**Kick-off: pipe inspection crawler transporter**

Our sewer survey customers own plug-in cameras but have nothing dependable to carry them. We will build a tethered, motor-driven crawler that takes the camera along the pipe and comes back on its line. We expect to make 300 a year. It is a premium tool: a crawler stuck under a road costs the customer more than the crawler, so reliability comes before price.

**Pipes.** It must work in 150 mm and 380 mm bore, with the camera's axis within 25 mm of the pipe's centre in both. Leave a way to extend it to 600 mm later.

**Camera.** The existing camera weighs 4 kg and slides into a 64 mm bore. It has a notch on top near the front, and a six-pin plug and three-lug bayonet at the rear. It must stay put if the operator forgets one fastening.

**Size and mass.** At most 510 mm long, without camera and trailing lines, so that it turns from the manhole into the pipe. At most 16 kg without camera, equipped for 380 mm.

**Driving.** At least 17 m/min, and 150 N of pull against tether drag. The surface controller supplies 140 V DC, reversible and limited to 1 A.

**Recovery.** The operator reels it back tail first, and the running gear should then roll freely. The line may pull with 600 N, all of it on one side. A crawler with a dead motor must still come out within that pull.

**Lowering.** On a rope at one point, rated for 240 N to cover the later, wider versions.

**Environment.** Sewage, grit and 10 m of water (1 bar). Parts that rub must be replaceable without scrapping the structure they protect.

Processes and suppliers are open.

The designer's answer:

**What 150 mm of pipe allows**

The small pipe sets the layout and the large one sets the loads. The camera needs a 64 mm bore near the pipe's centre, so the running gear has to sit beside it and low down.

I consider four wheels first. They touch at four points, and each can drop into an open joint. A track with 214.3 mm between its axles and a cleat every 19.05 mm keeps about 11 cleats a side on the ground, so I take tracks. Bare, the crawler is 108 mm wide. Apart from chains and cleats, its farthest corner, on the track's outer plate, lies 67 mm from the centre of a 150 mm pipe, where 75 mm is available.

A motor under the camera loses at once: the bore and a 76 mm can already stack to 140 mm, before any walls. Across the crawler, a 105 mm motor does not fit the 65 mm between the track plates. So it lies lengthwise behind the rear axle, and a worm turns the drive through the right angle.

Two motors would let the crawler steer. Two of these cans side by side need 152 mm. Two half-power motors might fit, but they double the gears, seals and clutches. One motor drives both tracks through one cross shaft, and the pipe wall does the guiding. The price is that the operator cannot steer past a branch.

**Growing to 380 mm**

Swinging arms would adjust without loose parts, but their joints sit in the grit and the drive has to follow them. I use solid adapters between cradle and tracks. A single moves the track 19 mm out and 19 mm down; a triple moves it 57 mm out and 50 mm down. Every joint has the same face: three lands, two 8 mm pins and one captive 3/8-16 screw.

The transmission moves out with the starboard track, so a shaft extender, 152 mm from pin to pin, bridges the gap to port. A slot and cross pin at each end let it slide into place without fastenings of its own.

In 380 mm pipe the rounded cleat corners touch about 41 degrees up the wall. The pipe's centre is then 145 mm above the track's lowest line and the camera's axis 124.5 mm, so it sits 20 mm low. Bare, in 150 mm pipe, it sits 3 mm low.

**Speed, pull and grip**

I choose a bought 90 W motor at 5,300 rpm. The reduction is 29/18 × 28/17 × 30/2 = 39.8, which gives 133 rpm at the axle. With 15 teeth of 9.525 mm pitch that is 19.0 m/min.

A pull of 150 N at the sprocket's 22.9 mm pitch radius needs 3.4 N·m. The motor gives 0.162 N·m, or 6.4 N·m at the axle without losses, so the drive must be 53% efficient. I expect about 65%, still to be tested.

Grip is tighter. An estimated 14.2 kg plus the 4 kg camera weighs 179 N, and the sloping wall raises the contact force to 179/cos 41° = 237 N. Pulling 150 N then needs a friction coefficient of 0.63. That is why I accept a brass cradle: it machines cleanly, stainless screws do not gall in it, and its weight helps. Without adapters the crawler is lighter and grips less: losing about 4.4 kg leaves 135 N, or 179 N on the wall, and 150 N then needs 0.84, which wet rubber does not give.

**Letting go for the way home**

A geared motor would drag the tracks during recovery. An ordinary one-way clutch cannot drive both ways, and an electric one wants more cores and another sealed coil. I use two 5 × 8 mm rollers between the worm wheel's race and a notched collar on the shaft. A lip seal brakes their cage, so when the wheel turns either way, ramps press the rollers into the notches. After a short reversal the shaft throws them out and runs free.

The weakness is that a dead motor cannot make that reversal. At worst the crawler must then skid: even at a friction coefficient of 1 that takes 237 N, or 387 N with 150 N of tether drag, within the 600 N.

The tow cables hang on a stud in the housing when bare and on M5 screws in the outermost adapters otherwise. One screw across its 4.5 mm slot sees 600 × 4.5/4 = 675 N·mm, about 106 MPa at the thread root. On the stud, the pull acts 43 mm from the motor plate's tail. It bends the 8.5 mm thick section to about 105 MPa across the front screw holes, and to about 140 MPa with their countersinks taken off.

**Holding the camera and the crawler**

A sprung latch puts its nose 2.3 mm into the bore, in the camera's notch. Behind it, a ring turns 60 degrees, and its three pins lock the camera's bayonet. Either holds the camera alone. The ring needs a tool, because there is no room for fingers behind a docked camera. A narrow chisel would fit its 5 mm notches, but a slip would cut a hand, so a blunt flat bar, 4 mm wide, comes with each crawler.

The lifting loop is webbing on two 5 mm shoulder screws. If one screw takes all 240 N across its 17 mm slot, it bends to 240 × 17/4/12.3 = 83 MPa.

**Keeping water out**

O-rings close the can, mount, worm cap and side cover. The can's 2 mm cord sits in a 1.6 mm gland, a 20% squeeze. The axle seals are a 3 bar pressure type, since plain lip seals are not meant for 1 bar. Connector stems are set in sealant and the bulkhead's wires are potted. There is no fuse on board: the controller's 1 A limit lets a stalled crawler be backed out.

**Making 300 a year**

Most pieces are machined, since their numbers do not repay tooling. The cradle is milled and bored from brass bar. Housing, bulkhead and single adapters are milled 6061; the triple starts as a 6063 extrusion, as about two fifths of a solid block would become chips. Can, mount and covers are turned, and all but the can have milled flanges. The tracks' inner plates are 303 stainless. Wear strips are laser cut from 2.5 mm stainless sheet, all one thickness. Gears are hobbed from case-hardening steel, and the worm is hardened and ground.

Cleats are the main exception. At 60 a crawler, 18,000 a year, stamped angles with moulded rubber pay for their tools. The chain's standard tab puts the rivet holes only 1.5 thicknesses from the angle's bend, where 2 would be kinder to the punch.

Motor, chain, worm wheel, rollers, bearings, seals and connectors are bought.

**Putting it together**

Latch, loop, strips and bulkhead go on the cradle, then the adapters. The clutch is built on the output shaft and slides into the housing, followed by cover and seals. The worm screws in past its wheel. Gears, motor and can close the rear, and grease goes in through one plug. Each chain is closed round its sprockets, cleated and fitted to its side. The starboard side goes on first, then the extender and the port side.

**Against the brief**

- 150 and 380 mm pipe, camera within 25 mm of centre: met, 3 and 20 mm.
- 600 mm later: open. The joint repeats, but each width needs its own extender, and large pipes a longer motor lead.
- Camera held if one fastening is forgotten: met on paper. Hung nose down, its 39 N puts 3 MPa on the latch's 6 × 2.3 mm nose, or 37 MPa on a single 3 mm ring pin standing 2.5 mm proud; annealed stainless yields at about 190 MPa. To be tested with a camera.
- Length 510 mm: met, 458 mm, or 463 mm with the idlers fully forward.
- Mass 16 kg: about 14 kg estimated, to be weighed.
- Speed 17 m/min: 19.0 at rated motor speed; to be tested on a long tether, which costs voltage.
- Pull 150 N: missed on paper in wet 150 mm pipe, where 4.4 kg of ballast would hardly find room; would the buyer take less pull there? Still to be tested, for efficiency and above all for grip in wet pipes, 380 mm ones too, where 0.63 is much to ask of wet rubber; if it slips there, the cleats' rubber and tread must change.
- 140 V, 1 A supply: to be tested; 90 W at 140 V is 0.64 A before the motor's losses.
- Free rolling in recovery: to be tested; it needs a live motor.
- 600 N on one side: to be proof-loaded; the tow screw and plate tail hold by the stresses above, 106 and 140 MPa against that 190, but the whole path through the adapter joints is unproven and must be worked out before release.
- Dead-motor recovery: skidding fits within 600 N on paper; to be tested with a long tether.
- Lifting 240 N: to be tested; the screws hold on paper, with 83 MPa against the same yield, the loop's seam must be proof-loaded.
- 1 bar of water: to be tested.
- Sewage and grit: not shown. The plain steel chains need rinsing and oiling after each use, and how to keep the brass cradle from corroding the aluminium adapters and bulkhead has to be settled before release.
- Replaceable rubbing parts: met at the tracks, where strips and chains come off with hand tools and cleats need their rivets drilled; missed in the cradle, whose bore has no liner against the camera. Replaceable runners in the bore's floor must take this wear; the camera's fit over the runners has to be worked out. The chin needs no shoe: its lower corners, 32.5 mm out and 46 mm below the centre of a 150 mm pipe, stay 75 − √(32.5² + 46²) = 19 mm off the wall, so the tracks meet a joint's edge first.
- Price: not costed.

**Bare brass**

The model that follows doesn't have the cradle's runners yet. They hold up its release, and so do the tow path through the adapter joints, the corrosion of aluminium against the brass, and the pull in small pipe until it is settled with the buyer.

design.py (build123d, millimetres) builds the pieces and their assembly, and ends with product, the parts list, where each made piece names the folder of its shop programs. Its other words: bodies: what moves as one, the first standing still; joins: how the copies of a body hold; joints: a tree, each at 0 in the pose drawn; stops: copies that meet at the end of a range; couples: gears, screws, belts and cables; followers: pushed along until they touch; springs: their two ends; cables: drawn only; order: each copy with the way it comes from, and how far; show: about six seconds of the product at work; pushed: stays until it is moved on; in_place: wound, tied or threaded where it sits; carries: the load of its use; yearly: how many are made in a year; spec: the ratings, loads, sizes and flows of such a product; lead: screwed in along its way. Part 1 of 3:

FILE: design.py
"""Tracked pipe inspection transporter, set up for 15 inch pipe, without camera, guard and tether. It faces -y; port is +x."""

from math import acos, asin, atan, atan2, cos, degrees, hypot, inf, pi, radians, sin, sqrt, tan

from build123d import *


# ---- Threads
PITCHES = {3: 0.5, 4: 0.7, 5: 0.8, 6: 1, 8: 1.25}
CLEAR = {3: 3.4, 4: 4.5, 5: 5.5, 6: 6.6}
SINK = {3: 6.72, 5: 11.2, 6: 12.6}  # countersinks for ISO 10642 M3 and M5, ISO 7046 M6
CROSS_SINK = 10.4  # for ISO 7046 M5
UNC_D, UNC_PITCH = 9.525, 25.4 / 16  # 3/8-16 UNC
TIGHT, SNUG, SEATED = 0.02, 0.01, 0.005  # interference of plain dowels, bush and counter gear, of pressed outer rings (N7) and of inner rings (k5)

# ---- Chain and sprockets: ANSI No. 35
CHAIN_PITCH, LINKS, TEETH = 9.525, 60, 15
BUSH_D, CHAIN_PIN_D, CHAIN_PIN_L = 5.08, 3.58, 11.7
INNER_W, LINK_W, CHAIN_W, PLATE_T, INNER_H, OUTER_H = 4.8, 7.3, 10, 1.25, 9, 7.8
PITCH_R = CHAIN_PITCH / 2 / sin(pi / TEETH)
CENTRES = (LINKS - TEETH) / 2 * CHAIN_PITCH
TIP_D, TOOTH_W, SEAT_R, TOOTH_TAPER, TAPER_D = 50.4, 4.3, 2.6, 0.8, 44

# ---- Cleat: heights from the line of the chain's pins
CLEAT_L, CLEAT_FOOT, CLEAT_TOP, CLEAT_OUT, CLEAT_R = 15.4, 4.8, 17.6, 9, 7
ANGLE_T, ANGLE_TOP, ANGLE_OUT = 1, 13.8, 7.5  # the steel that the rubber is bonded to
ANCHOR_D, ANCHOR_UP, ANCHORS_OUT = 3, 10.5, [(-3.5, 3.5), (3.5, 3.5)]  # the rubber fills these holes in both legs of the steel
RIVET_D, RIVET_HOLE, RIVET_POCKET = 2.4, 2.5, 6.5
RIVETS = [(s * CHAIN_PITCH / 2, 9.5) for s in (-1, 1)]  # the holes of the standard WSA-2 tab
TAB_IN, TAB_TOP = PLATE_T - CHAIN_W / 2, 14.5

# ---- The adapter face: three lands, two pins and a captive screw. Heights from the screw
LAND_Y, LAND_PITCH, LAND_W, LAND_H, LAND_FOOT = 136, 50, 16, 3, -8
LANDS = (-LAND_PITCH, 0, LAND_PITCH)
GROOVE_W, RELIEF_TOP, FACE_GAP = LAND_W + 0.4, -7.5, 0.3  # only the lands bear
PIN_D, PIN_L, PIN_IN, PIN_HOLE, PIN_DEEP = 8, 14, 8, 8.2, 7
SCREW_SEAT, HEAD_D, HEAD_H, HEAD_BORE, SCREW_L = 17.5, 14, 4, 15, 24.2
NECK_D, THREAD_L, SOCKET_AF, SOCKET_DEEP = 7.5, 9.7, 5, 2.6
KEEPER, KEEPER_BORE = 4.5, 10  # the short thread that keeps the screw captive

# ---- Adapters
ADAPTER_L, ADAPTER_TOP, ADAPTER_FOOT, END_CUT = 172, 19, -20, (14, 8)
SINGLE_OUT, SINGLE_DROP, SINGLE_EDGE, LAND_TOPS = 19, 19, 3.5, (23, 11, 23)
TRIPLE_OUT, TRIPLE_DROP, TRIPLE_FLAT, TRIPLE_SLOPE, TRIPLE_SOLE = 57, 50, 16, 50, 17.5
TRIPLE_THREAD = 13
TOW_SLOT_W, TOW_SLOT_H, TOW_SLOT_X, TOW_WALL = 4.5, 12.5, 60, 5  # a slot at each end of the sole takes a tow cable's eye
TOW_SCREWS, TOW_Z, TOW_L, TOW_SPOT = (-67, 67), ADAPTER_FOOT + 7, 16, 12.5  # an M5 screw crosses it from inboard, clear of the track
STRIP_T, STRIP_SCREW_Z, STRIP_THREAD = 2.5, -14, 7
ADAPTER_STRIP_SCREWS = (-56, 56)
CRADLE_STRIP_Y, CRADLE_STRIP_L, CRADLE_STRIP_SCREWS, CRADLE_STRIP_CUT = 118, 204, (-85, 0, 85), (15, 10)

# ---- Cradle: x and z from the axis of its bore, y from its front
CRADLE_L, CRADLE_BORE, CRADLE_SIDE, CRADLE_TOP, CRADLE_FLAT, CRADLE_SLOPE = 220, 64, 32.5, 43, 23, 30
SCREW_Z = -23
CRADLE_FOOT = SCREW_Z + ADAPTER_FOOT
COLLAR_X, COLLAR_L, COLLAR_FOOT, CHIN, CHIN_R = 36, 26, -10, (34, -19), 15
WINDOW_X, WINDOW_Z, WINDOW_R, SIDE_R = 12, (-5, 29), 3.2, 5.5  # round inside corners
HOOD_END, HOOD_EDGE, TAIL_TOP, TONGUE_TOP = 144, 10, -10, -33
SLOT_Y, SLOT_W, SLOT_R = (17, 127), 17, 6
LOOP_PINS, LOOP_Z, LOOP_PIN_D, LOOP_BORE, LOOP_BORE_X = (32, 111), 37.5, 5, 9.4, 13.7
LOOP_SEAT, LOOP_SHOULDER, LOOP_THREAD, LOOP_HEAD = -11, 25, 8, (9, 4)  # the loop hangs on two shoulder screws, 5 x 25 M4
LOOP_SPOT, LOOP_SPOT_X = 7, -20  # their threads are tapped through from starboard
WEB_W, WEB_T, LOOP_R, LOOP_LAP = 16, 1.5, 47, (53, 95)
BULKHEAD_Y, BULKHEAD_SCREWS, BULKHEAD_THREAD = 196, [(-18, 208), (18, 208)], 11.5

# ---- Latch
PIVOT, PIVOT_DEEP, LATCH_SWING, SLEEVE_D = (12.5, 37), 21, 15, 4.5
POCKET_X, POCKET_Y, POCKET_FLOOR, POCKET_R = (-7, 15.5), (3, 13, 23.5), 33, 2
FLOOR_KNEE, FLOOR_FALL, NOSE_WINDOW = 12, 0.5, 4.5
NOSE_X, NOSE_Z, NOSE_LEAD, PAD_X, PAD_T, HEEL_X = (-4, 2), 29.7, 2.5, (18.5, 31.5), 4, 20
LATCH_Y, LATCH_R = (3.3, 12.7, 22.3), 1.6
SPRING_SLOT_X, SPRING_SLOT_Y, SPRING_ROOF = (6.5, 24), (5, 11), 41.3
WIRE_D, COIL_R, COIL_PITCH, COILS, LEG_L, LEG_RISE = 1, 3, 1.1, 3, 8.5, 5.3

# ---- Bulkhead, dock and lock ring: from the bulkhead's front, on the axis of the bore
BULKHEAD_W, BULKHEAD_L, BULKHEAD_TOP, LEDGE_X, LEDGE_Z, BULKHEAD_EDGE = 62, 24, 38, 16, 30, 3
GUARD_HOLE, GUARD_HOLE_D, GUARD_HOLE_L, INDEX_MARK = (-13, 31), 6, 8, (-20, -12, 20)
DOCK_THREAD, DOCK_IN, DOCK_KEY = 16, 8, 8
WIRE_FLOOR, WIRE_ROOM, WIRE_END, BOND_AT, BOND_THREAD = 11, 14, (21.5, 14), (12, 8), 6  # the potted pocket and its earth screw
CABLE_EXIT = (23, 17.5)  # the motor cable rises from here into the housing's notch in the narrowest set-up
TETHER_AT, TETHER_SEAT, SPOT_D = (23, 16), 28, 18  # on the ledge, clear of the transmission at every width
SOCKET_THREAD, SOCKET_IN, SOCKET_HEX, SOCKET_NOSE, PLUG_SIZE = 10, 7, (12, 3), (9, 11), (11, 24)
NOSE_D, NOSE_L, DOCK_FLANGE, JOURNAL_D, JOURNAL_L = 19, 15, (26.6, 8), 22, 4.6
INSERT_D, INSERT_L, FRICTION_GLAND = 13, 12, (2, 1.25)
RING_D, RING_L, RING_FLANGE, RING_BORE, LUG_Z, LUG_OUT = 37, 9, (46, 4), 27, 6.5, 2.5
STOP_R, STOP_ANGLE, RING_TURN, NOTCH_W, LUG_ANGLES, SMALL_PIN_D, SMALL_PIN_IN = 21, -60, 60, 5, (0, 120, 240), 3, 5
BAR_ANGLES, BAR_FLOOR, BAR_R = (105, 165), 19, 1.6  # notches for the blunt 4 mm flat bar that turns the ring behind a docked camera; one is uppermost at each stop

# ---- Track frame: y along the crawler, heights from the axles, depths from the adapter's face
IDLER_Y, SCREW_DROP, CHAIN_U = 45, 8, 10  # without adapters, the chain just clears the cradle's collar
AXLE_Y, AXLE_Z = IDLER_Y + CENTRES, PITCH_R + CLEAT_TOP
TRACK_Y, TRACK_X = IDLER_Y + CENTRES / 2, CRADLE_SIDE + SINGLE_OUT + TRIPLE_OUT
CRADLE_Z = AXLE_Z - SCREW_DROP + SINGLE_DROP + TRIPLE_DROP - SCREW_Z
GUIDE_Y, GUIDE_H, GUIDE_T = (74, 229), 31.4, SCREW_SEAT
FORK_T, FORK_TIP, FORK_TAPER, FORK_ROOT, FORK_SLOT, FORK_R = 6, (30, 19), 43, 58, 12.2, 3.2
RECESS_W, RECESS_DEEP = 16.4, 2.5
TAIL_Y, TAIL_T, TAIL_STEP, TAIL_ROOT, TAIL_HOLE = (224, 287), 5, 264, 8.5, 14  # thick where the tow load bends it
TAIL_SCREWS = [(y, z) for y in (-20.5, 20.5) for z in (-9, 9)]  # from the axle
RAIL_L, RAIL_W, RAIL_SCREWS = 155, 11, (-52, 8, 62)
RAIL_Y = sum(GUIDE_Y) / 2
OUTER_T, OUTER_R, OUTER_BAND, OUTER_RIM, OUTER_EDGE = 4, 24.5, 28, 1.8, 2
OUTER_SCREWS, OUTER_WINDOW, WINDOW_Y, HUB_WINDOW = (116, 215), 35, (44, 54), 28
TOOTH_U = (CHAIN_U - TOOTH_W / 2, CHAIN_U + TOOTH_W / 2)
BEARING_U, HUB_D, HUB_TOP, LIP_D, HUB_CIRCLE = 9.5, 35.4, 17.2, 21, 15
SHAFT_D, COLLAR_D, SPINDLE_HEAD, SPINDLE_END, TENSION_U, TENSION_L = 12, 15.5, 16, 15.2, 3, 25
SPINDLE_THREAD, SPINDLE_DRILL, PLATE_THREAD, RAIL_THREAD = 7.6, 9.1, 9.5, 6.5  # depths
COUPLING_U, SLOT_FLOOR, CROSS_PIN_D, CROSS_PIN_L, CROSS_PIN_U, SHAFT_END = 1, 7, 5, 22, 4, 8.5
SPINDLE_KEY = (8, 2)  # a hexagon key, put through the coupling's bore, holds its spindle against the screw
DRIVE_HUB, DRIVE_HUB_U, SET_SCREW_U = 26, 20.5, 16.2
KEY_W, KEY_L, KEY_SEAT, KEY_WAY = 4, 10, 2.5, 1.8  # DIN 6885
EXTENDER_D, EXTENDER_L = 22, 2 * (SINGLE_OUT + TRIPLE_OUT)

# ---- Seats for ISO 15 ball bearings and DIN 3760 lip seals: bore, outside, width
B6901, B608, B626, B695 = (12, 24, 6), (8, 22, 7), (6, 19, 6), (5, 13, 4)
AXLE_SEAL, MOTOR_SEAL, DRAG_SEAL, SEAL_SEAT = (12, 22, 7), (6, 16, 7), (25, 40, 7), 7.3
SEAL_TRACK, SEAL_WASHER = 11.96, (12.2, 21.5, 1.5)  # the shaft's ends pass through the bearings untouched; a washer keeps grit off the open port seal
CORD, GLAND_W, GLAND_DEEP, LEAD_IN = 2, 2.7, 1.6, 0.8  # O-rings

# ---- Gears
SPUR_M, PINION_Z, COUNTER_Z, STEP_Z, WORM_GEAR_Z, BACKLASH = 0.8, 18, 29, 17, 28, 0.06
WORM_M, STARTS, WHEEL_Z, WORM_D, WORM_L, WORM_BACKLASH = 1.5, 2, 30, 16.2, 24, 0.15  # the worm suits the stock wheel for 31 mm centres and 15 to 1
WHEEL_W, WHEEL_RIM, WHEEL_BORE, WHEEL_GRIP = 10, 50.4, 25, 0.05
HELIX = degrees(asin(STARTS * WORM_M / WORM_D))
WORM_PITCH = pi * WORM_M / cos(radians(HELIX))
WHEEL_D = WHEEL_Z * WORM_PITCH / pi
FIRST_STAGE, SECOND_STAGE = (44, 52), (35, 43)

# ---- Transmission: from the drive axle, on the middle of the bare crawler
DRIVE_X = -SINGLE_OUT - TRIPLE_OUT
WORM_AT, MOTOR_AT = (-8, (WHEEL_D + WORM_D) / 2), (6.5, 18)
CASE_FRONT, FLANGE_Y, CASE_REAR, RAMP_END = -31, 30, 53, 46
CASE_STARBOARD, CASE_PORT, CASE_FOOT, CASE_TOP = TAIL_T / 2 - CRADLE_SIDE, 29, -30, 51
NOTCH_X, NOTCH_Z, NOTCH_R, HUMP_TOP = 16, 30, 10.5, 58
SHOULDER = [(37, 48), (47, 38), (47, -3)]
BEVEL = [(-35, 38), (-12.7, HUMP_TOP)]
FLANGE_OUTLINE = [(-35, CASE_FOOT), (CASE_PORT, CASE_FOOT), *SHOULDER[::-1], (NOTCH_X, 48), (NOTCH_X, HUMP_TOP), *BEVEL[::-1]]
SCALLOP_X, SCALLOP_R = 33.5, 43
WHEEL_ROOM, WHEEL_FLOOR, SHAFT_HOLE = 53, -15.5, 20
WORM_ROOM, WORM_SEAT, HUB_HOLE, GEAR_FLOOR = 30, 18, 18, 33
GREASE_WAYS, GREASE_WAY_D, GREASE_WAY_L = [(3, 13), (5.5, 22)], 6, 25  # grease and air pass between the spur gears' room and the worm's
GEAR_ROOMS = (26, 26.5, 19)  # round the worm's gear, the counter gear and the pinion
GASKET = [((-27.7, -7.5), 14), ((34.5, -7.5), 20), ((34.5, 42.6), 5.5), ((-27.7, 49.8), 14)]
MOUNT_SCREWS = [(-31.5, 33), (-31.5, 0), (-14, -16.5), (27, -16.5), (41, -2.5), (38, 42), (-11, 54)]
DOWELS = [(40, 18), (-4, -14)]
COVER_THREAD, CAP_THREAD, MOUNT_THREAD, TAIL_THREAD, WORM_THREAD = 7, 6.5, 6, 9, 5.5  # depths
LEAD_AT, LEAD_HOLE_AT, LEAD_HOLE, LEAD_HOLE_L, LEAD_GLAND = (28, 39), (28.5, 36.5), 4, 13.5, (8, 1.15)
PLUG_AT, PLUG_THREAD, PLUG_IN = (42, 20), 10, 18
ROPE_WAY = (-19, -16)  # the corner of a rebate along the foot, through which the starboard tow cable leads straight astern from an adapter
STUD_AT, STUD_D, STUD_L, STUD_THREAD, STUD_IN, STUD_HEAD = (42, -23), 5, 31, 8, 11, (10, 5)
STUD_SEAT = ROPE_WAY[0] + STUD_HEAD[1]  # its head is sunk clear of that cable
ROPE_D, ROPE_SLOT_X, ROPE_SLOT_TOP, ROPE_SLOT_Y, EYE_D, EYE_W = 3, (2, 11), -16, 35, 10, 4
ROPE_BEND, ROPE_L, ROPE_SWAY = (44, 76), 152, (12, -15.8)  # the cables are 1370 long; only their first part is drawn
CAP_W, CAP_T, CAP_R, CAP_SCREW, CAP_IN, CAP_SEAT = 38, 3, 14, 14.3, 10, 3.9
CAP_SCREWS = [(CAP_SCREW, CAP_SCREW), (-CAP_SCREW, -CAP_SCREW)]
COVER_W, COVER_T, COVER_CUT, COVER_SCREW = 59, 4, 5, 23
COVER_IN, COVER_BEARING, COVER_GLAND = 20.5, 13, 6.5  # depths of its spigot, bearing and O-ring
COVER_SEAL, COVER_DRAG = COVER_T - SEAL_WASHER[2] - SEAL_SEAT, -COVER_BEARING - 0.3  # floors of its two seals
COVER_SCREWS = [(y, z) for y in (-COVER_SCREW, COVER_SCREW) for z in (-COVER_SCREW, COVER_SCREW)]
MOUNT_D, MOUNT_T, MOUNT_WALL, MOUNT_BORE, MOUNT_L, MOUNT_END = 73, 3, 10, 62, 43, 64
MOUNT_OUTLINE = [(-35, -6), (-18, -20.5), (36, -20.5), *SHOULDER[::-1], (20, 48), (4, 52), (-4, HUMP_TOP), *BEVEL[::-1]]
CHANNEL_D, CHANNEL_AT, CHANNEL_ANGLE, CHANNEL_L = 10, 37.5, 67, 30
CAN_D, CAN_L, CAN_STRAIGHT, CAN_TIP, CAN_R, CAN_END_T = 76, 103, 69, 58, 4, 5
CAN_SEAT, CAN_SEAT_L, CAN_THREAD, CAN_PITCH, CAN_THREAD_L, CAN_INNER_TIP = 70, 9, 68, 1.5, 14, 52
TIE_Y, TIE_TURN, TIE_W, TIE_T, TIE_HEAD = 74, 8, 7.6, 1.4, (7.6, 12, 11.8)
MOTOR_D, MOTOR_L, MOTOR_SHAFT, MOTOR_CIRCLE, MOTOR_SCREW_TURN = 54, 105, (6, 26), 19, 66
MOTOR_HEAD_BORE = (7.6, 4.5)
BOARD_D, BOARD_T, BOARD_POSTS, POST_L, TABS, EARTH_AT = 50, 1.6, (-19, 19), 8, [(-8, -7), (8, -7)], (10, 19)
PINION_HUB, FLAT_DEEP, WORM_NECK, GEAR_HUB = (12, 7), 0.5, 12, 12.4
WORM_KEY, WORM_KEY_SEAT, WORM_KEY_WAY = (2, 8), 1.2, 1  # DIN 6885

# ---- Freewheel clutch
# A sprung lip seal in the side cover brakes the cage. When the wheel turns, either way, the cage holds the two rollers back, and the race's flat
# ramps press them into the shaft's notches and drive. After a short reversal the shaft can overrun: it throws the rollers up into the race.
# The cage's slots reach nearly to the centres of the lifted rollers, so that these can't wedge between cage and ramp.
CLUTCH_D, CLUTCH_X, CLUTCH_JOURNAL, JOURNAL_PLAY, JOURNAL_LEAD = 20, (-0.4, 7.6), 14, 0.08, 0.5  # the wheel's bush closes a little when it and the wheel are pressed
ROLLER, NOTCH_AT, NOTCH_D, RAMP_ANGLE, RAMP_TOP, WHEEL_TURN = (5, 8), 11.15, 6, 30, 12.8, 18
RACE_D, RACE_BORE, BUSH_SEAT, BUSH_FLANGE, CAGE_GAP, CAGE_SLOT = 38, 24.8, 18, 21, 0.3, 5.2
WHEEL_X, RACE_FLOOR = (WORM_AT[0] - WHEEL_W / 2, WORM_AT[0] + WHEEL_W / 2), CLUTCH_X[0] - 0.1
CAGE_X = (CLUTCH_X[0] + 0.2, CLUTCH_X[1] + 0.1, CASE_PORT - COVER_BEARING - 0.1)  # mouth, floor and top


def polar(r, angle, about=(0, 0)):
    return about[0] + r * cos(radians(angle)), about[1] + r * sin(radians(angle))


def bearing_to(a, b):
    return degrees(atan2(b[1] - a[1], b[0] - a[0]))


def apex(a, from_a, b, from_b):
    """The point at these distances from a and b, to the left of the way from a to b."""
    span = hypot(b[0] - a[0], b[1] - a[1])
    return polar(from_a, bearing_to(a, b) + degrees(acos((from_a ** 2 + span ** 2 - from_b ** 2) / (2 * from_a * span))), a)


COUNTER_AT = apex(MOTOR_AT, SPUR_M * (PINION_Z + COUNTER_Z) / 2, WORM_AT, SPUR_M * (STEP_Z + WORM_GEAR_Z) / 2)
MOTOR_SCREWS = [polar(MOTOR_CIRCLE, MOTOR_SCREW_TURN + 90 * k, MOTOR_AT) for k in range(4)]
HUB_SCREWS = [polar(HUB_CIRCLE, 45 + 90 * k) for k in range(4)]
LUGS = [Rot(0, 0, a) * Pos(RING_D / 2, 0, LUG_Z) * Rot(0, 90, 0) for a in LUG_ANGLES]
ROLLER_AT = polar((NOTCH_D - ROLLER[0]) / 2 - 0.01, 180 - RAMP_ANGLE, (NOTCH_AT, 0))  # driving ahead, it bears 1.6 below the notch's lip
BEARING_TOP = BEARING_U + B6901[2]
X, Y, Z = Vector(1, 0, 0), Vector(0, 1, 0), Vector(0, 0, 1)
DOWN, UP = (Align.CENTER, Align.CENTER, Align.MAX), (Align.CENTER, Align.CENTER, Align.MIN)


# ---- Features
def facing(normal, *points):
    return Locations(*[Plane(p, z_dir=normal).location for p in points])


def hole(d, depth):
    Cylinder(d / 2, depth, align=DOWN, mode=Mode.SUBTRACT)


def tapped(d, depth, pitch=None):
    """A blind thread with its tap drill running on."""
    pitch = pitch or PITCHES[d]
    hole(d, depth)
    hole(round(d - pitch, 1), depth + 2 * pitch)


def countersunk(d, depth, sink=None):
    sink = sink or SINK[d]
    hole(CLEAR[d], depth)
    Cone(CLEAR[d] / 2, sink / 2, (sink - CLEAR[d]) / 2, align=DOWN, mode=Mode.SUBTRACT)


def lead_in(d):
    """The chamfer that a seal passes at the mouth of a bore."""
    Cone(d / 2, d / 2 + LEAD_IN, LEAD_IN, align=DOWN, mode=Mode.SUBTRACT)


def block(x, y, z, mode=Mode.SUBTRACT):
    with Locations(tuple(sum(span) / 2 for span in (x, y, z))):
        Box(*[abs(span[1] - span[0]) for span in (x, y, z)], mode=mode)


def turned(*points, mode=Mode.ADD):
    """Revolves an outline of (diameter, z) about z."""
    with BuildSketch(Plane.XZ, mode=Mode.PRIVATE) as section:
        Polygon(*[(d / 2, z) for d, z in points], align=None)
    revolve(section.sketch, Axis.Z, mode=mode)


def gland(d, z, width=GLAND_W, deep=GLAND_DEEP):
    """An O-ring's groove in a spigot for a bore of d."""
    turned((d - 2 * deep, z - width / 2), (d + 1, z - width / 2), (d + 1, z + width / 2), (d - 2 * deep, z + width / 2), mode=Mode.SUBTRACT)


def hex_socket(af, top, deep):
    with BuildSketch(Plane.XY.offset(top), mode=Mode.PRIVATE) as socket:
        RegularPolygon(af / 2, 6, major_radius=False)
    extrude(socket.sketch, -deep, mode=Mode.SUBTRACT)


def near(sketch, *points):
    return [sketch.vertices().sort_by_distance(p)[0] for p in points]


def across(y):
    """A sketch plane square to the crawler's length, with x and z as its axes."""
    return Plane.XZ.offset(-y)

def gear_outline(module, teeth, backlash, angle=20, shift=0, rim=inf):
    """Involute teeth, the first on +x."""
    pitch_r, m = module * teeth / 2, module * tan(radians(20)) / tan(radians(angle))
    base, root, tip = pitch_r * cos(radians(angle)), pitch_r - 1.25 * m + shift, min(pitch_r + m + shift, rim / 2)

    def half(r):
        a, b = acos(min(1, base / r)), radians(angle)
        return degrees((pi * module / 2 - backlash + 2 * shift * tan(b)) / (2 * pitch_r) + tan(b) - b - tan(a) + a)

    start, step = max(base, root + 0.1), 360 / teeth
    with BuildLine(mode=Mode.PRIVATE) as tooth:
        for s in (-1, 1):
            ThreePointArc(*[polar(r, s * half(r)) for r in (start, (start + tip) / 2, tip)])
            Line(*[polar(r, s * half(start)) for r in (root, start)])
        ThreePointArc(*[polar(tip, s * half(tip)) for s in (-1, 0, 1)])
        ThreePointArc(*[polar(root, a) for a in (half(start), step / 2, step - half(start))])
    with BuildSketch(mode=Mode.PRIVATE) as outline:
        make_face([edge.rotate(Axis.Z, k * step) for k in range(teeth) for edge in tooth.edges()])
    return outline.sketch


def spur_teeth(teeth, span):
    extrude(Pos(0, 0, span[0]) * gear_outline(SPUR_M, teeth, BACKLASH), span[1] - span[0], Z)


# ---- Cradle and what it carries
def cradle_edge(x):
    return CRADLE_TOP - (x - CRADLE_FLAT) * tan(radians(CRADLE_SLOPE))


def pocket_floor(x):
    return POCKET_FLOOR - FLOOR_FALL * (x - FLOOR_KNEE)


def make_cradle():
    ribs = [(LAND_Y + y - LAND_W / 2, LAND_Y + y + LAND_W / 2) for y in LANDS]
    land_x, land_z, far = CRADLE_SIDE + LAND_H, SCREW_Z + LAND_FOOT, COLLAR_X + 1
    with BuildPart() as cradle:
        with BuildSketch(Plane.XZ):
            Polygon((-COLLAR_X, CRADLE_FOOT), (COLLAR_X, CRADLE_FOOT), (COLLAR_X, cradle_edge(COLLAR_X)), (CRADLE_FLAT, CRADLE_TOP),
                    (-CRADLE_FLAT, CRADLE_TOP), (-COLLAR_X, cradle_edge(COLLAR_X)), align=None)
            Circle(CRADLE_BORE / 2, mode=Mode.SUBTRACT)
        extrude(amount=-CRADLE_L)
        with BuildSketch(Plane.YZ) as side:  # rounded chin, hood, open tail and the bulkhead's tongue
            Polygon((0, CHIN[1]), (CHIN[0], CRADLE_FOOT), (CRADLE_L, CRADLE_FOOT), (CRADLE_L, TONGUE_TOP), (BULKHEAD_Y, TONGUE_TOP), (BULKHEAD_Y, TAIL_TOP),
                    (HOOD_END, TAIL_TOP), (HOOD_END, CRADLE_TOP - HOOD_EDGE), (HOOD_END - HOOD_EDGE, CRADLE_TOP), (0, CRADLE_TOP), align=None)
            fillet(near(side, (0, CHIN[1])), CHIN_R)
        extrude(amount=far, both=True, mode=Mode.INTERSECT)
        for s in (1, -1):
            block((s * land_x, s * far), (COLLAR_L, CRADLE_L), (CRADLE_FOOT, CRADLE_TOP))
            with BuildSketch(Plane.YZ.offset(s * CRADLE_SIDE)):  # the flank, round collar and lands
                Polygon((0, CRADLE_FOOT), (CRADLE_L, CRADLE_FOOT), (CRADLE_L, CRADLE_TOP), (COLLAR_L, CRADLE_TOP), (COLLAR_L, COLLAR_FOOT), (0, COLLAR_FOOT), align=None)
                with Locations(*[(LAND_Y + y, land_z) for y in LANDS]):
                    Rectangle(LAND_W, CRADLE_TOP - land_z, align=(Align.CENTER, Align.MIN), mode=Mode.SUBTRACT)
            extrude(amount=far - CRADLE_SIDE, dir=s * X, mode=Mode.SUBTRACT)
            for y0, y1 in ((COLLAR_L, ribs[0][0]), (ribs[0][1], ribs[1][0])):  # windows
                with BuildSketch(Plane.YZ.offset(s * WINDOW_X)):
                    with Locations((y0, WINDOW_Z[0])):
                        RectangleRounded(y1 - y0, WINDOW_Z[1] - WINDOW_Z[0], WINDOW_R, align=Align.MIN)
                extrude(amount=far - WINDOW_X, dir=s * X, mode=Mode.SUBTRACT)
            with facing(s * X, *[(s * land_x, LAND_Y + y, SCREW_Z) for y in LANDS[::2]]):
                hole(PIN_D, PIN_IN)
            with facing(s * X, (s * land_x, LAND_Y, SCREW_Z)):
                hole(UNC_D, land_x)
            with facing(s * X, *[(s * CRADLE_SIDE, CRADLE_STRIP_Y + y, SCREW_Z + STRIP_SCREW_Z) for y in CRADLE_STRIP_SCREWS]):
                tapped(3, STRIP_THREAD)
        with BuildSketch(Plane.XY.offset(CRADLE_TOP)):  # the loop's slot
            with Locations((0, sum(SLOT_Y) / 2)):
                RectangleRounded(SLOT_W, SLOT_Y[1] - SLOT_Y[0], SLOT_R)
        extrude(amount=-CRADLE_TOP, mode=Mode.SUBTRACT)
        with facing(X, *[(far, y, LOOP_Z) for y in LOOP_PINS]):
            hole(LOOP_BORE, far - LOOP_BORE_X)
            hole(LOOP_PIN_D + 0.1, far - LOOP_SEAT)
            hole(4, far - LOOP_SPOT_X)
        with facing(-X, *[(-far, y, LOOP_Z) for y in LOOP_PINS]):
            hole(LOOP_SPOT, far + LOOP_SPOT_X)
        with BuildSketch(Plane.XY.offset(CRADLE_TOP), mode=Mode.PRIVATE) as plan:  # the latch's pocket
            corners = [(POCKET_X[0], POCKET_Y[1]), (POCKET_X[0], POCKET_Y[0]), (POCKET_X[1], POCKET_Y[2])]
            Polygon(corners[0], corners[1], (far, POCKET_Y[0]), (far, POCKET_Y[2]), corners[2], (POCKET_X[1], POCKET_Y[1]), align=None)
            fillet(near(plan, *corners), POCKET_R)
        with BuildSketch(Plane.XZ, mode=Mode.PRIVATE) as floor:
            Polygon((-far, POCKET_FLOOR), (FLOOR_KNEE, POCKET_FLOOR), (far, pocket_floor(far)), (far, CRADLE_TOP), (-far, CRADLE_TOP), align=None)
        pocket = extrude(plan.sketch, CRADLE_TOP, -Z, mode=Mode.PRIVATE) & extrude(floor.sketch, COLLAR_L, Y, mode=Mode.PRIVATE)
        add(pocket, mode=Mode.SUBTRACT)
        with BuildSketch(Plane.XY.offset(CRADLE_TOP)):  # the way for its nose
            with Locations((POCKET_X[0], POCKET_Y[0])):
                RectangleRounded(NOSE_WINDOW - POCKET_X[0], POCKET_Y[1] - POCKET_Y[0], POCKET_R, align=Align.MIN)
        extrude(amount=-CRADLE_TOP, mode=Mode.SUBTRACT)
        with facing(-Y, (PIVOT[0], 0, PIVOT[1])):
            countersunk(3, POCKET_Y[0])
            tapped(3, PIVOT_DEEP)
        with facing(-Z, *[(x, y, CRADLE_FOOT) for x, y in BULKHEAD_SCREWS]):
            countersunk(5, TONGUE_TOP - CRADLE_FOOT)
    return cradle.part


def side_strip(length, screws, cut_l, cut_h):
    half = length / 2
    with BuildPart() as strip:
        with BuildSketch():
            Polygon((cut_l - half, ADAPTER_FOOT), (half - cut_l, ADAPTER_FOOT), (half, ADAPTER_FOOT + cut_h), (half, LAND_FOOT - 0.2),
                    (-half, LAND_FOOT - 0.2), (-half, ADAPTER_FOOT + cut_h), align=None)
        extrude(amount=STRIP_T)
        with Locations(*[(x, STRIP_SCREW_Z, STRIP_T) for x in screws]):
            countersunk(3, STRIP_T)
    return strip.part


def make_cradle_strip():
    return side_strip(CRADLE_STRIP_L, CRADLE_STRIP_SCREWS, *CRADLE_STRIP_CUT)


def make_latch():
    """About its pivot; z runs aft."""
    def rel(x, z):
        return x - PIVOT[0], z - PIVOT[1]
    heel = Vector(rel(HEEL_X, pocket_floor(HEEL_X))).rotate(Axis.Z, LATCH_SWING)  # meets the floor when the pad is pressed
    throat, knee = rel(NOSE_X[1], POCKET_FLOOR), rel(PIVOT[0] + 2, POCKET_FLOOR + 0.2)
    with BuildPart() as latch:
        with BuildSketch(across(LATCH_Y[0])) as side:
            Polygon(rel(NOSE_X[0], NOSE_Z), rel(NOSE_X[1], NOSE_Z), throat, rel(PIVOT[0] - 1, POCKET_FLOOR), knee, (heel.X, heel.Y),
                    rel(PAD_X[1], cradle_edge(PAD_X[1]) - PAD_T), rel(PAD_X[1], cradle_edge(PAD_X[1])), rel(CRADLE_FLAT, CRADLE_TOP), rel(NOSE_X[0], CRADLE_TOP), align=None)
            fillet(near(side, throat, knee), LATCH_R)
        extrude(amount=LATCH_Y[2] - LATCH_Y[0], dir=Y)
        block((-20, PAD_X[0] - PIVOT[0]), LATCH_Y[1:], (-10, 10))
        chamfer(latch.edges().filter_by(Axis.X).group_by(Axis.Z)[0].sort_by(Axis.Y)[0], NOSE_LEAD)
        with BuildSketch(Plane.XY.offset(SPRING_ROOF - PIVOT[1])):
            with Locations((SPRING_SLOT_X[0] - PIVOT[0], SPRING_SLOT_Y[0])):
                RectangleRounded(SPRING_SLOT_X[1] - SPRING_SLOT_X[0], SPRING_SLOT_Y[1] - SPRING_SLOT_Y[0], POCKET_R + 0.2, align=Align.MIN)
        extrude(amount=-15, mode=Mode.SUBTRACT)
        with facing(-Y, (0, LATCH_Y[0], 0)):
            hole(SLEEVE_D + 0.1, LATCH_Y[1] - LATCH_Y[0])
    return latch.part


LEG_FALL = degrees(atan(FLOOR_FALL)) + 2.2  # the lower leg's tip bears on the pocket's floor
SPRING_WRAP = 360 * COILS + 180 - LEG_RISE - LEG_FALL
SPRING_W = COIL_PITCH * SPRING_WRAP / 360
SPRING_TIPS = [(*polar(LEG_L, LEG_RISE, polar(COIL_R, 90 + LEG_RISE)), 0), (*polar(LEG_L, -LEG_FALL, polar(COIL_R, -90 - LEG_FALL)), SPRING_W)]


def make_latch_spring():
    coil = Helix(COIL_PITCH, SPRING_W, COIL_R).rotate(Axis.Z, 90 + LEG_RISE)
    with BuildPart() as spring:
        with BuildLine() as path:
            Spline(SPRING_TIPS[0], coil @ 0, tangents=(coil @ 0 - SPRING_TIPS[0], coil % 0))
            add(coil)
            Spline(coil @ 1, SPRING_TIPS[1], tangents=(coil % 1, Vector(SPRING_TIPS[1]) - coil @ 1))
        with BuildSketch(Plane(SPRING_TIPS[0], z_dir=coil @ 0 - SPRING_TIPS[0])):
            Circle(WIRE_D / 2)
        sweep(path=path.wire())
    return spring.part


LOOP_WRAPS = [((LOOP_PINS[0] + WEB_T, LOOP_Z), LOOP_PIN_D / 2 + WEB_T), ((LOOP_PINS[1], LOOP_Z), LOOP_PIN_D / 2)]  # centre, inner radius
LOOP_CENTRE = apex(LOOP_WRAPS[1][0], LOOP_R - LOOP_WRAPS[1][1], LOOP_WRAPS[0][0], LOOP_R - LOOP_WRAPS[0][1])


def make_lifting_loop():
    """One length of webbing round both pins, its ends lapped and sewn."""
    (front, r_front), (rear, r_rear) = LOOP_WRAPS
    a_front, a_rear = bearing_to(LOOP_CENTRE, front), bearing_to(LOOP_CENTRE, rear)
    with BuildPart() as loop:
        with BuildSketch(Plane.YZ):
            with BuildLine():
                ends = []
                for t in (0, WEB_T - 0.02):
                    ends.append([(LOOP_LAP[1], LOOP_Z - r_front - t), (LOOP_LAP[0], LOOP_Z - r_rear - t)])
                    Line(ends[-1][0], polar(r_front + t, 270, front))
                    CenterArc(front, r_front + t, a_front, 270 - a_front)
                    CenterArc(LOOP_CENTRE, LOOP_R + t, a_rear, a_front - a_rear)
                    CenterArc(rear, r_rear + t, -90, a_rear + 90)
                    Line(polar(r_rear + t, 270, rear), ends[-1][1])
                for inner, outer in zip(*ends):
                    Line(inner, outer)
            make_face()
        extrude(amount=WEB_W / 2, both=True)
    return loop.part


def wire_room():
    with BuildPart(mode=Mode.PRIVATE) as room:
        with BuildSketch(across(WIRE_FLOOR)):
            SlotArc(Edge.make_line((0, 0), WIRE_END), WIRE_ROOM)
        extrude(amount=BULKHEAD_L - WIRE_FLOOR, dir=Y)
    return room.part


def make_bulkhead():
    half = BULKHEAD_W / 2
    with BuildPart() as bulkhead:
        with BuildSketch(Plane.XZ) as front:
            Polygon((-half, TONGUE_TOP), (half, TONGUE_TOP), (half, LEDGE_Z), (LEDGE_X, LEDGE_Z), (LEDGE_X, BULKHEAD_TOP), (-half, BULKHEAD_TOP), align=None)
            fillet(near(front, (LEDGE_X, LEDGE_Z)), SIDE_R)
            chamfer(near(front, (half, LEDGE_Z)), BULKHEAD_EDGE)
        extrude(amount=BULKHEAD_L, dir=Y)
        chamfer(bulkhead.edges().filter_by(Axis.X).group_by(Axis.Z)[-1].sort_by(Axis.Y)[-1], BULKHEAD_EDGE + 1)
        with facing(-Y, (0, 0, 0)):
            hole(DOCK_THREAD, DOCK_IN + 1.5)
            hole(DOCK_THREAD - 1, WIRE_FLOOR)
        add(wire_room(), mode=Mode.SUBTRACT)
        with facing(Y, (BOND_AT[0], WIRE_FLOOR, BOND_AT[1])):
            tapped(3, BOND_THREAD)
        with BuildSketch(Plane.XY.offset(TETHER_SEAT)):  # the tether socket's seat, with room for its spanner
            SlotArc(Edge.make_line(TETHER_AT, (TETHER_AT[0], 2 * BULKHEAD_L)), SPOT_D)
        extrude(amount=BULKHEAD_TOP, mode=Mode.SUBTRACT)
        with Locations((*TETHER_AT, TETHER_SEAT)):
            hole(SOCKET_THREAD, TETHER_SEAT - WIRE_END[1])
        stop_x, stop_z = polar(STOP_R, STOP_ANGLE)
        with facing(-Y, (stop_x, 0, stop_z)):
            hole(SMALL_PIN_D, SMALL_PIN_IN)
        with facing(-Y, (GUARD_HOLE[0], 0, GUARD_HOLE[1])):
            hole(GUARD_HOLE_D, GUARD_HOLE_L)
        with BuildSketch(Plane.XZ):  # the camera's index line
            SlotArc(Edge.make_line((INDEX_MARK[0], INDEX_MARK[2]), (INDEX_MARK[1], INDEX_MARK[2])), 1.5)
        extrude(amount=-0.4, mode=Mode.SUBTRACT)
        with facing(-Z, *[(x, y - BULKHEAD_Y, TONGUE_TOP) for x, y in BULKHEAD_SCREWS]):
            tapped(5, BULKHEAD_THREAD)
    return bulkhead.part


def make_dock():
    flange_d, flange_top = DOCK_FLANGE
    with BuildPart() as dock:
        turned((DOCK_KEY, -DOCK_IN), (DOCK_THREAD - 1.6, -DOCK_IN), (DOCK_THREAD, 0.8 - DOCK_IN), (DOCK_THREAD, -2), (DOCK_THREAD - 1.6, -2),
               (DOCK_THREAD - 1.6, 0), (JOURNAL_D - 0.9, 0), (JOURNAL_D - 0.1, 0.4), (JOURNAL_D - 0.1, JOURNAL_L), (flange_d, JOURNAL_L), (flange_d, flange_top),
               (NOSE_D, flange_top), (NOSE_D, NOSE_L - 1), (NOSE_D - 2, NOSE_L), (INSERT_D, NOSE_L), (INSERT_D, NOSE_L - INSERT_L), (DOCK_KEY, NOSE_L - INSERT_L))
        hex_socket(DOCK_KEY, NOSE_L - INSERT_L, DOCK_IN + NOSE_L)  # takes the key that screws it in, and then the wires
        gland(JOURNAL_D, JOURNAL_L / 2, *FRICTION_GLAND)
    return dock.part


def make_lock_ring():
    flange_d, flange_t = RING_FLANGE
    with BuildPart() as ring:
        turned((JOURNAL_D + 0.8, 0), (flange_d, 0), (flange_d, flange_t - 0.5), (flange_d - 1, flange_t), (RING_D, flange_t), (RING_D, RING_L - 0.5), (RING_D - 1, RING_L),
               (RING_BORE, RING_L), (RING_BORE, JOURNAL_L - 0.2), (JOURNAL_D, JOURNAL_L - 0.2), (JOURNAL_D, 0.4))
        with BuildSketch():  # notches for the stop pin and the flat bar
            spare = degrees((NOTCH_W - SMALL_PIN_D) / 2 / STOP_R)
            SlotArc(Edge.make_circle(STOP_R + 0.3, start_angle=STOP_ANGLE + spare, end_angle=STOP_ANGLE + RING_TURN - spare), NOTCH_W)
            with Locations(*[Rot(0, 0, a) * Pos(BAR_FLOOR, 0) for a in BAR_ANGLES]):
                RectangleRounded(flange_d / 2, NOTCH_W, BAR_R, align=(Align.MIN, Align.CENTER))
        extrude(amount=flange_t, mode=Mode.SUBTRACT)
        with Locations(*LUGS):
            hole(SMALL_PIN_D, (RING_D - RING_BORE) / 2 + 1)
    return ring.part


# ---- Adapters: about the captive screw, x along the crawler, y up, z outward
def inner_face(y, top):
    """Grooves, pin holes and the captive screw's thread, at height y."""
    block((-ADAPTER_L, ADAPTER_L), (-top, top), (0, FACE_GAP))
    for x in LANDS:
        block((x - GROOVE_W / 2, x + GROOVE_W / 2), (-top, top), (0, LAND_H))
    with facing(-Z, *[(x, y, LAND_H) for x in LANDS[::2]]):
        hole(PIN_HOLE, PIN_DEEP)
    with facing(-Z, (0, y, LAND_H)):
        hole(KEEPER_BORE, SCREW_SEAT - KEEPER - LAND_H)
        hole(UNC_D, SCREW_SEAT - LAND_H)


def tow_slots(out, drop):
    with BuildSketch(across(ADAPTER_FOOT - drop), mode=Mode.PRIVATE) as slots:
        with Locations(*[(s * ADAPTER_L / 2, out - TOW_WALL - TOW_SLOT_W / 2) for s in (1, -1)]):
            SlotOverall(ADAPTER_L - 2 * TOW_SLOT_X, TOW_SLOT_W)
    return slots.sketch


def outer_face(out, drop):
    """Pins, strip screws, tow slots and the chamfered ends of the sole."""
    foot, half = ADAPTER_FOOT - drop, ADAPTER_L / 2
    with Locations(*[(x, -drop, out + LAND_H) for x in LANDS[::2]]):
        hole(PIN_D, PIN_IN)
    with Locations(*[(x, STRIP_SCREW_Z - drop, out) for x in ADAPTER_STRIP_SCREWS]):
        tapped(3, STRIP_THREAD)
    with Locations((0, 0, out + LAND_H)):
        hole(HEAD_BORE, out + LAND_H - SCREW_SEAT)
    for s in (1, -1):
        with BuildSketch(mode=Mode.PRIVATE) as corner:
            Polygon((s * half, foot), (s * half, foot + END_CUT[1]), (s * (half - END_CUT[0]), foot), align=None)
        extrude(corner.sketch, out, Z, mode=Mode.SUBTRACT)
    extrude(tow_slots(out, drop), TOW_SLOT_H, Y, mode=Mode.SUBTRACT)
    with facing(-Z, *[(x, TOW_Z - drop, out - TOW_L) for x in TOW_SCREWS]):
        Cylinder(TOW_SPOT / 2, out, align=UP, mode=Mode.SUBTRACT)
        Cone(2.5, SINK[5] / 2, SINK[5] / 2 - 2.5, align=DOWN, mode=Mode.SUBTRACT)
        hole(5, TOW_L)


def make_single_adapter():
    foot = ADAPTER_FOOT - SINGLE_DROP
    with BuildPart() as adapter:
        with BuildSketch(Plane.ZY):
            Polygon((0, ADAPTER_TOP), (0, RELIEF_TOP), (LAND_H, RELIEF_TOP), (LAND_H, foot), (SINGLE_OUT, foot),
                    (SINGLE_OUT, ADAPTER_TOP - SINGLE_EDGE), (SINGLE_OUT - SINGLE_EDGE, ADAPTER_TOP), align=None)
        extrude(amount=ADAPTER_L / 2, both=True)
        for x, top in zip(LANDS, LAND_TOPS):
            block((x - LAND_W / 2, x + LAND_W / 2), (LAND_FOOT - SINGLE_DROP, top - SINGLE_DROP), (SINGLE_OUT, SINGLE_OUT + LAND_H), Mode.ADD)
        inner_face(0, ADAPTER_TOP)
        outer_face(SINGLE_OUT, SINGLE_DROP)
        with Locations((0, -SINGLE_DROP, SINGLE_OUT + LAND_H)):
            hole(UNC_D, SINGLE_OUT)
    return adapter.part


def triple_section():
    """(z, y) of the extrusion, with the lands still running its whole length."""
    foot, out, rise = ADAPTER_FOOT - TRIPLE_DROP, TRIPLE_OUT + LAND_H, tan(radians(TRIPLE_SLOPE))
    heel = TRIPLE_OUT - TRIPLE_SOLE
    return [(FACE_GAP, ADAPTER_TOP), (FACE_GAP, RELIEF_TOP), (LAND_H, RELIEF_TOP), (LAND_H, foot + (heel - LAND_H) * rise), (heel, foot), (TRIPLE_OUT, foot),
            (TRIPLE_OUT, LAND_FOOT - TRIPLE_DROP), (out, LAND_FOOT - TRIPLE_DROP), (out, ADAPTER_TOP - (out - TRIPLE_FLAT) * rise), (TRIPLE_FLAT, ADAPTER_TOP)]


def make_triple_adapter():
    edges = [-ADAPTER_L / 2, *[x + s * LAND_W / 2 for x in LANDS for s in (-1, 1)], ADAPTER_L / 2]
    with BuildPart() as adapter:
        with BuildSketch(Plane.ZY):
            Polygon(*triple_section(), align=None)
        extrude(amount=ADAPTER_L / 2, both=True)
        for span in zip(edges[::2], edges[1::2]):
            block(span, (ADAPTER_FOOT - TRIPLE_DROP, 0), (TRIPLE_OUT, TRIPLE_OUT + LAND_H))
        inner_face(0, ADAPTER_TOP)
        outer_face(TRIPLE_OUT, TRIPLE_DROP)
        with Locations((0, -TRIPLE_DROP, TRIPLE_OUT + LAND_H)):
            tapped(UNC_D, TRIPLE_THREAD, UNC_PITCH)
    return adapter.part

def make_adapter_strip():
    with BuildPart() as strip:
        add(side_strip(ADAPTER_L, ADAPTER_STRIP_SCREWS, *END_CUT))
        with Locations(*[(x, TOW_Z, STRIP_T) for x in TOW_SCREWS]):  # room for the tow screws' tips
            hole(CLEAR[5], STRIP_T)
    return strip.part


def make_captive_screw():
    tip = -SCREW_L
    with BuildPart() as screw:
        turned((0, tip), (NECK_D, tip), (UNC_D, tip + 1), (UNC_D, tip + THREAD_L), (NECK_D, tip + THREAD_L), (NECK_D, 0),
               (HEAD_D, 0), (HEAD_D, HEAD_H - 0.5), (HEAD_D - 1, HEAD_H), (0, HEAD_H))
        hex_socket(SOCKET_AF, HEAD_H, SOCKET_DEEP)
        with Locations((0, 0, HEAD_H - SOCKET_DEEP)):  # the drill's point
            Cone(0, SOCKET_AF / 2 - 0.02, 0.9, align=DOWN, mode=Mode.SUBTRACT)
    return screw.part


# ---- Track frames: x along the crawler (aft on the port side, s = 1), y up, z outward
def track_plate(s):
    def x(y):
        return s * (y - LAND_Y)
    half, (tip_y, tip_h) = GUIDE_H / 2, FORK_TIP
    with BuildPart() as plate:
        with BuildSketch():
            Polygon((x(tip_y), -tip_h / 2), (x(FORK_TAPER), -half), (x(GUIDE_Y[1]), -half), (x(GUIDE_Y[1]), half), (x(FORK_TAPER), half), (x(tip_y), tip_h / 2), align=None)
        extrude(amount=GUIDE_T, dir=Z)
        block((x(tip_y), x(GUIDE_Y[0])), (-half, half), (FORK_T, GUIDE_T))
        for width, deep in ((FORK_SLOT, FORK_T), (RECESS_W, RECESS_DEEP)):
            with BuildSketch():
                with Locations((x(FORK_ROOT / 2), 0)):
                    RectangleRounded(FORK_ROOT, width, FORK_R)
            extrude(amount=deep, mode=Mode.SUBTRACT)
        inner_face(-SCREW_DROP, half)
        with Locations(*[(x(y), 0, GUIDE_T) for y in OUTER_SCREWS]):
            tapped(5, PLATE_THREAD)
        for up in (1, -1):
            with facing(up * Y, *[(x(RAIL_Y + y), up * half, CHAIN_U) for y in RAIL_SCREWS]):
                tapped(3, RAIL_THREAD)
    return plate.part


def make_guide_plate():
    return track_plate(1)


def tail_thickness(y):
    """At y behind the axle."""
    return TAIL_ROOT if AXLE_Y + y < TAIL_STEP else TAIL_T


def make_motor_plate():
    half, axle = GUIDE_H / 2, LAND_Y - AXLE_Y
    with BuildPart() as plate:
        add(track_plate(-1))
        block([LAND_Y - y for y in TAIL_Y], (-half, half), (-TAIL_T / 2, TAIL_T / 2), Mode.ADD)
        block((LAND_Y - TAIL_Y[0], LAND_Y - TAIL_STEP), (-half, half), (0, TAIL_ROOT - TAIL_T / 2), Mode.ADD)
        with Locations((axle, 0, TAIL_ROOT - TAIL_T / 2)):
            hole(TAIL_HOLE, TAIL_ROOT)
        with Locations(*[(axle - y, z, tail_thickness(y) - TAIL_T / 2) for y, z in TAIL_SCREWS]):
            countersunk(5, TAIL_ROOT)
    return plate.part


def make_chain_rail():
    with BuildPart() as rail:
        with BuildSketch():
            RectangleRounded(RAIL_L, RAIL_W, 2)
        extrude(amount=STRIP_T)
        with Locations(*[(x, 0, STRIP_T) for x in RAIL_SCREWS]):
            countersunk(3, STRIP_T)
    return rail.part


def outer_plate(s):
    def x(y):
        return s * (y - TRACK_Y)
    with BuildPart() as plate:
        with BuildSketch():
            SlotCenterToCenter(CENTRES, 2 * OUTER_R)
        extrude(amount=OUTER_T)
        chamfer(plate.edges().group_by(Axis.Z)[-1], OUTER_EDGE)
        with BuildSketch(Plane.YZ):
            Polygon((-OUTER_R, 0), (OUTER_R, 0), (OUTER_R, OUTER_RIM), (OUTER_BAND / 2, OUTER_T), (-OUTER_BAND / 2, OUTER_T), (-OUTER_R, OUTER_RIM), align=None)
        extrude(amount=CENTRES, both=True, mode=Mode.INTERSECT)
        with BuildSketch():
            with Locations((x(sum(WINDOW_Y) / 2), 0)):
                SlotCenterToCenter(WINDOW_Y[1] - WINDOW_Y[0], OUTER_WINDOW)
            with Locations((x(LAND_Y), -SCREW_DROP)):
                Circle(HEAD_BORE / 2)
        extrude(amount=OUTER_T, mode=Mode.SUBTRACT)
        with Locations(*[(x(y), 0, OUTER_T) for y in OUTER_SCREWS]):
            countersunk(5, OUTER_T, CROSS_SINK)
        with Locations((x(AXLE_Y), 0, OUTER_T)):
            countersunk(6, OUTER_T) if s > 0 else hole(HUB_WINDOW, OUTER_T)
    return plate.part


def make_port_plate():
    return outer_plate(1)


def make_starboard_plate():
    return outer_plate(-1)


def tooth_gap():
    """Half of the gap that follows the tooth on +x: tip, flank, seat's edge, seat's floor."""
    seat, before = polar(PITCH_R, 180 / TEETH), polar(PITCH_R, -180 / TEETH)
    edge = polar(SEAT_R, bearing_to(seat, before), seat)
    tip = apex((0, 0), TIP_D / 2 + 0.3, before, CHAIN_PITCH - SEAT_R)
    flank = polar(CHAIN_PITCH - SEAT_R, (bearing_to(before, tip) + bearing_to(before, edge)) / 2, before)
    return tip, flank, edge, polar(PITCH_R - SEAT_R, 180 / TEETH)


def sprocket_disc():
    low, high = TOOTH_U
    turned((0, low), (TAPER_D, low), (TIP_D, low + TOOTH_TAPER), (TIP_D, high - TOOTH_TAPER), (TAPER_D, high), (0, high))
    tip, flank, edge, floor = tooth_gap()
    tip2, flank2, edge2 = [polar(hypot(*p), 360 / TEETH - bearing_to((0, 0), p)) for p in (tip, flank, edge)]
    with BuildSketch(mode=Mode.PRIVATE) as gap:
        with BuildLine():
            ThreePointArc(tip, flank, edge)
            ThreePointArc(edge, floor, edge2)
            ThreePointArc(edge2, flank2, tip2)
            Line(tip2, tip)
        make_face()
    with BuildSketch(mode=Mode.PRIVATE) as gaps:
        with PolarLocations(0, TEETH):
            add(gap.sketch)
    extrude(gaps.sketch, high, Z, mode=Mode.SUBTRACT)


def bearing_seat(top, lip_to):
    with Locations((0, 0, top)):
        hole(B6901[1], top - BEARING_U)
        hole(LIP_D, top - lip_to)


def make_idler_sprocket():
    with BuildPart() as sprocket:
        sprocket_disc()
        bearing_seat(TOOTH_U[1], 0)
        with facing(-Z, *[(*p, TOOTH_U[0]) for p in HUB_SCREWS]):
            countersunk(3, TOOTH_W)
    return sprocket.part


def make_coupling_sprocket():
    with BuildPart() as sprocket:
        sprocket_disc()
        turned((0, COUPLING_U), (HUB_D, COUPLING_U), (HUB_D, TOOTH_U[0]), (0, TOOTH_U[0]))
        bearing_seat(TOOTH_U[1], BEARING_U - 0.5)
        with facing(-Z, (0, 0, COUPLING_U)):
            hole(SHAFT_D + 0.2, BEARING_U)
        with BuildSketch():
            SlotCenterToCenter(CROSS_PIN_L, CROSS_PIN_D + 0.1)
        extrude(amount=SLOT_FLOOR, mode=Mode.SUBTRACT)
        with facing(-Z, *[(*p, COUPLING_U) for p in HUB_SCREWS]):
            hole(CLEAR[3], TOOTH_U[1])
            countersunk(3, TOOTH_U[1])
    return sprocket.part


def make_drive_sprocket():
    with BuildPart() as sprocket:
        sprocket_disc()
        turned((0, TOOTH_U[1]), (DRIVE_HUB, TOOTH_U[1]), (DRIVE_HUB, DRIVE_HUB_U - 0.5), (DRIVE_HUB - 1, DRIVE_HUB_U), (0, DRIVE_HUB_U))
        with Locations((0, 0, DRIVE_HUB_U)):
            hole(SHAFT_D, DRIVE_HUB_U)
        block((0, SHAFT_D / 2 + KEY_WAY), (-KEY_W / 2, KEY_W / 2), (0, DRIVE_HUB_U))
        for way in (X, Y):
            with facing(way, way * DRIVE_HUB / 2 + Z * SET_SCREW_U):
                hole(4, DRIVE_HUB / 2)
    return sprocket.part


def make_bearing_hub():
    seat = B6901[1] - SNUG
    with BuildPart() as hub:
        turned((seat, TOOTH_U[1]), (HUB_D, TOOTH_U[1]), (HUB_D, HUB_TOP - 0.6), (HUB_D - 1.2, HUB_TOP), (LIP_D, HUB_TOP), (LIP_D, BEARING_TOP + 0.05), (seat, BEARING_TOP + 0.05))
        with Locations(*[(*p, HUB_TOP) for p in HUB_SCREWS]):
            hole(3, HUB_TOP)
    return hub.part


def make_idler_spindle():
    with BuildPart() as spindle:
        turned((0, 0.2), (SPINDLE_HEAD, 0.2), (SPINDLE_HEAD, RECESS_DEEP), (SHAFT_D - 0.02, RECESS_DEEP), (SHAFT_D - 0.02, SPINDLE_END - 0.4), (SHAFT_D - 0.8, SPINDLE_END), (0, SPINDLE_END))
        with Locations((0, 0, SPINDLE_END)):
            hole(6, SPINDLE_THREAD)
            hole(5, SPINDLE_DRILL)
        with facing(X, (SPINDLE_HEAD / 2, 0, TENSION_U)):
            hole(4, SPINDLE_HEAD)
    return spindle.part


def make_idler_spacer():
    with BuildPart() as spacer:
        turned((SHAFT_D + 0.2, FORK_T), (COLLAR_D, FORK_T), (COLLAR_D, BEARING_U), (SHAFT_D + 0.2, BEARING_U))
    return spacer.part


def make_coupling_spindle():
    with BuildPart() as spindle:
        turned((6, BEARING_U), (SHAFT_D - 0.8, BEARING_U), (SHAFT_D + SEATED, BEARING_U + 0.4), (SHAFT_D + SEATED, BEARING_TOP), (COLLAR_D, BEARING_TOP), (COLLAR_D, GUIDE_T), (6, GUIDE_T))
        hex_socket(SPINDLE_KEY[0], BEARING_U + SPINDLE_KEY[1], SPINDLE_KEY[1])
    return spindle.part
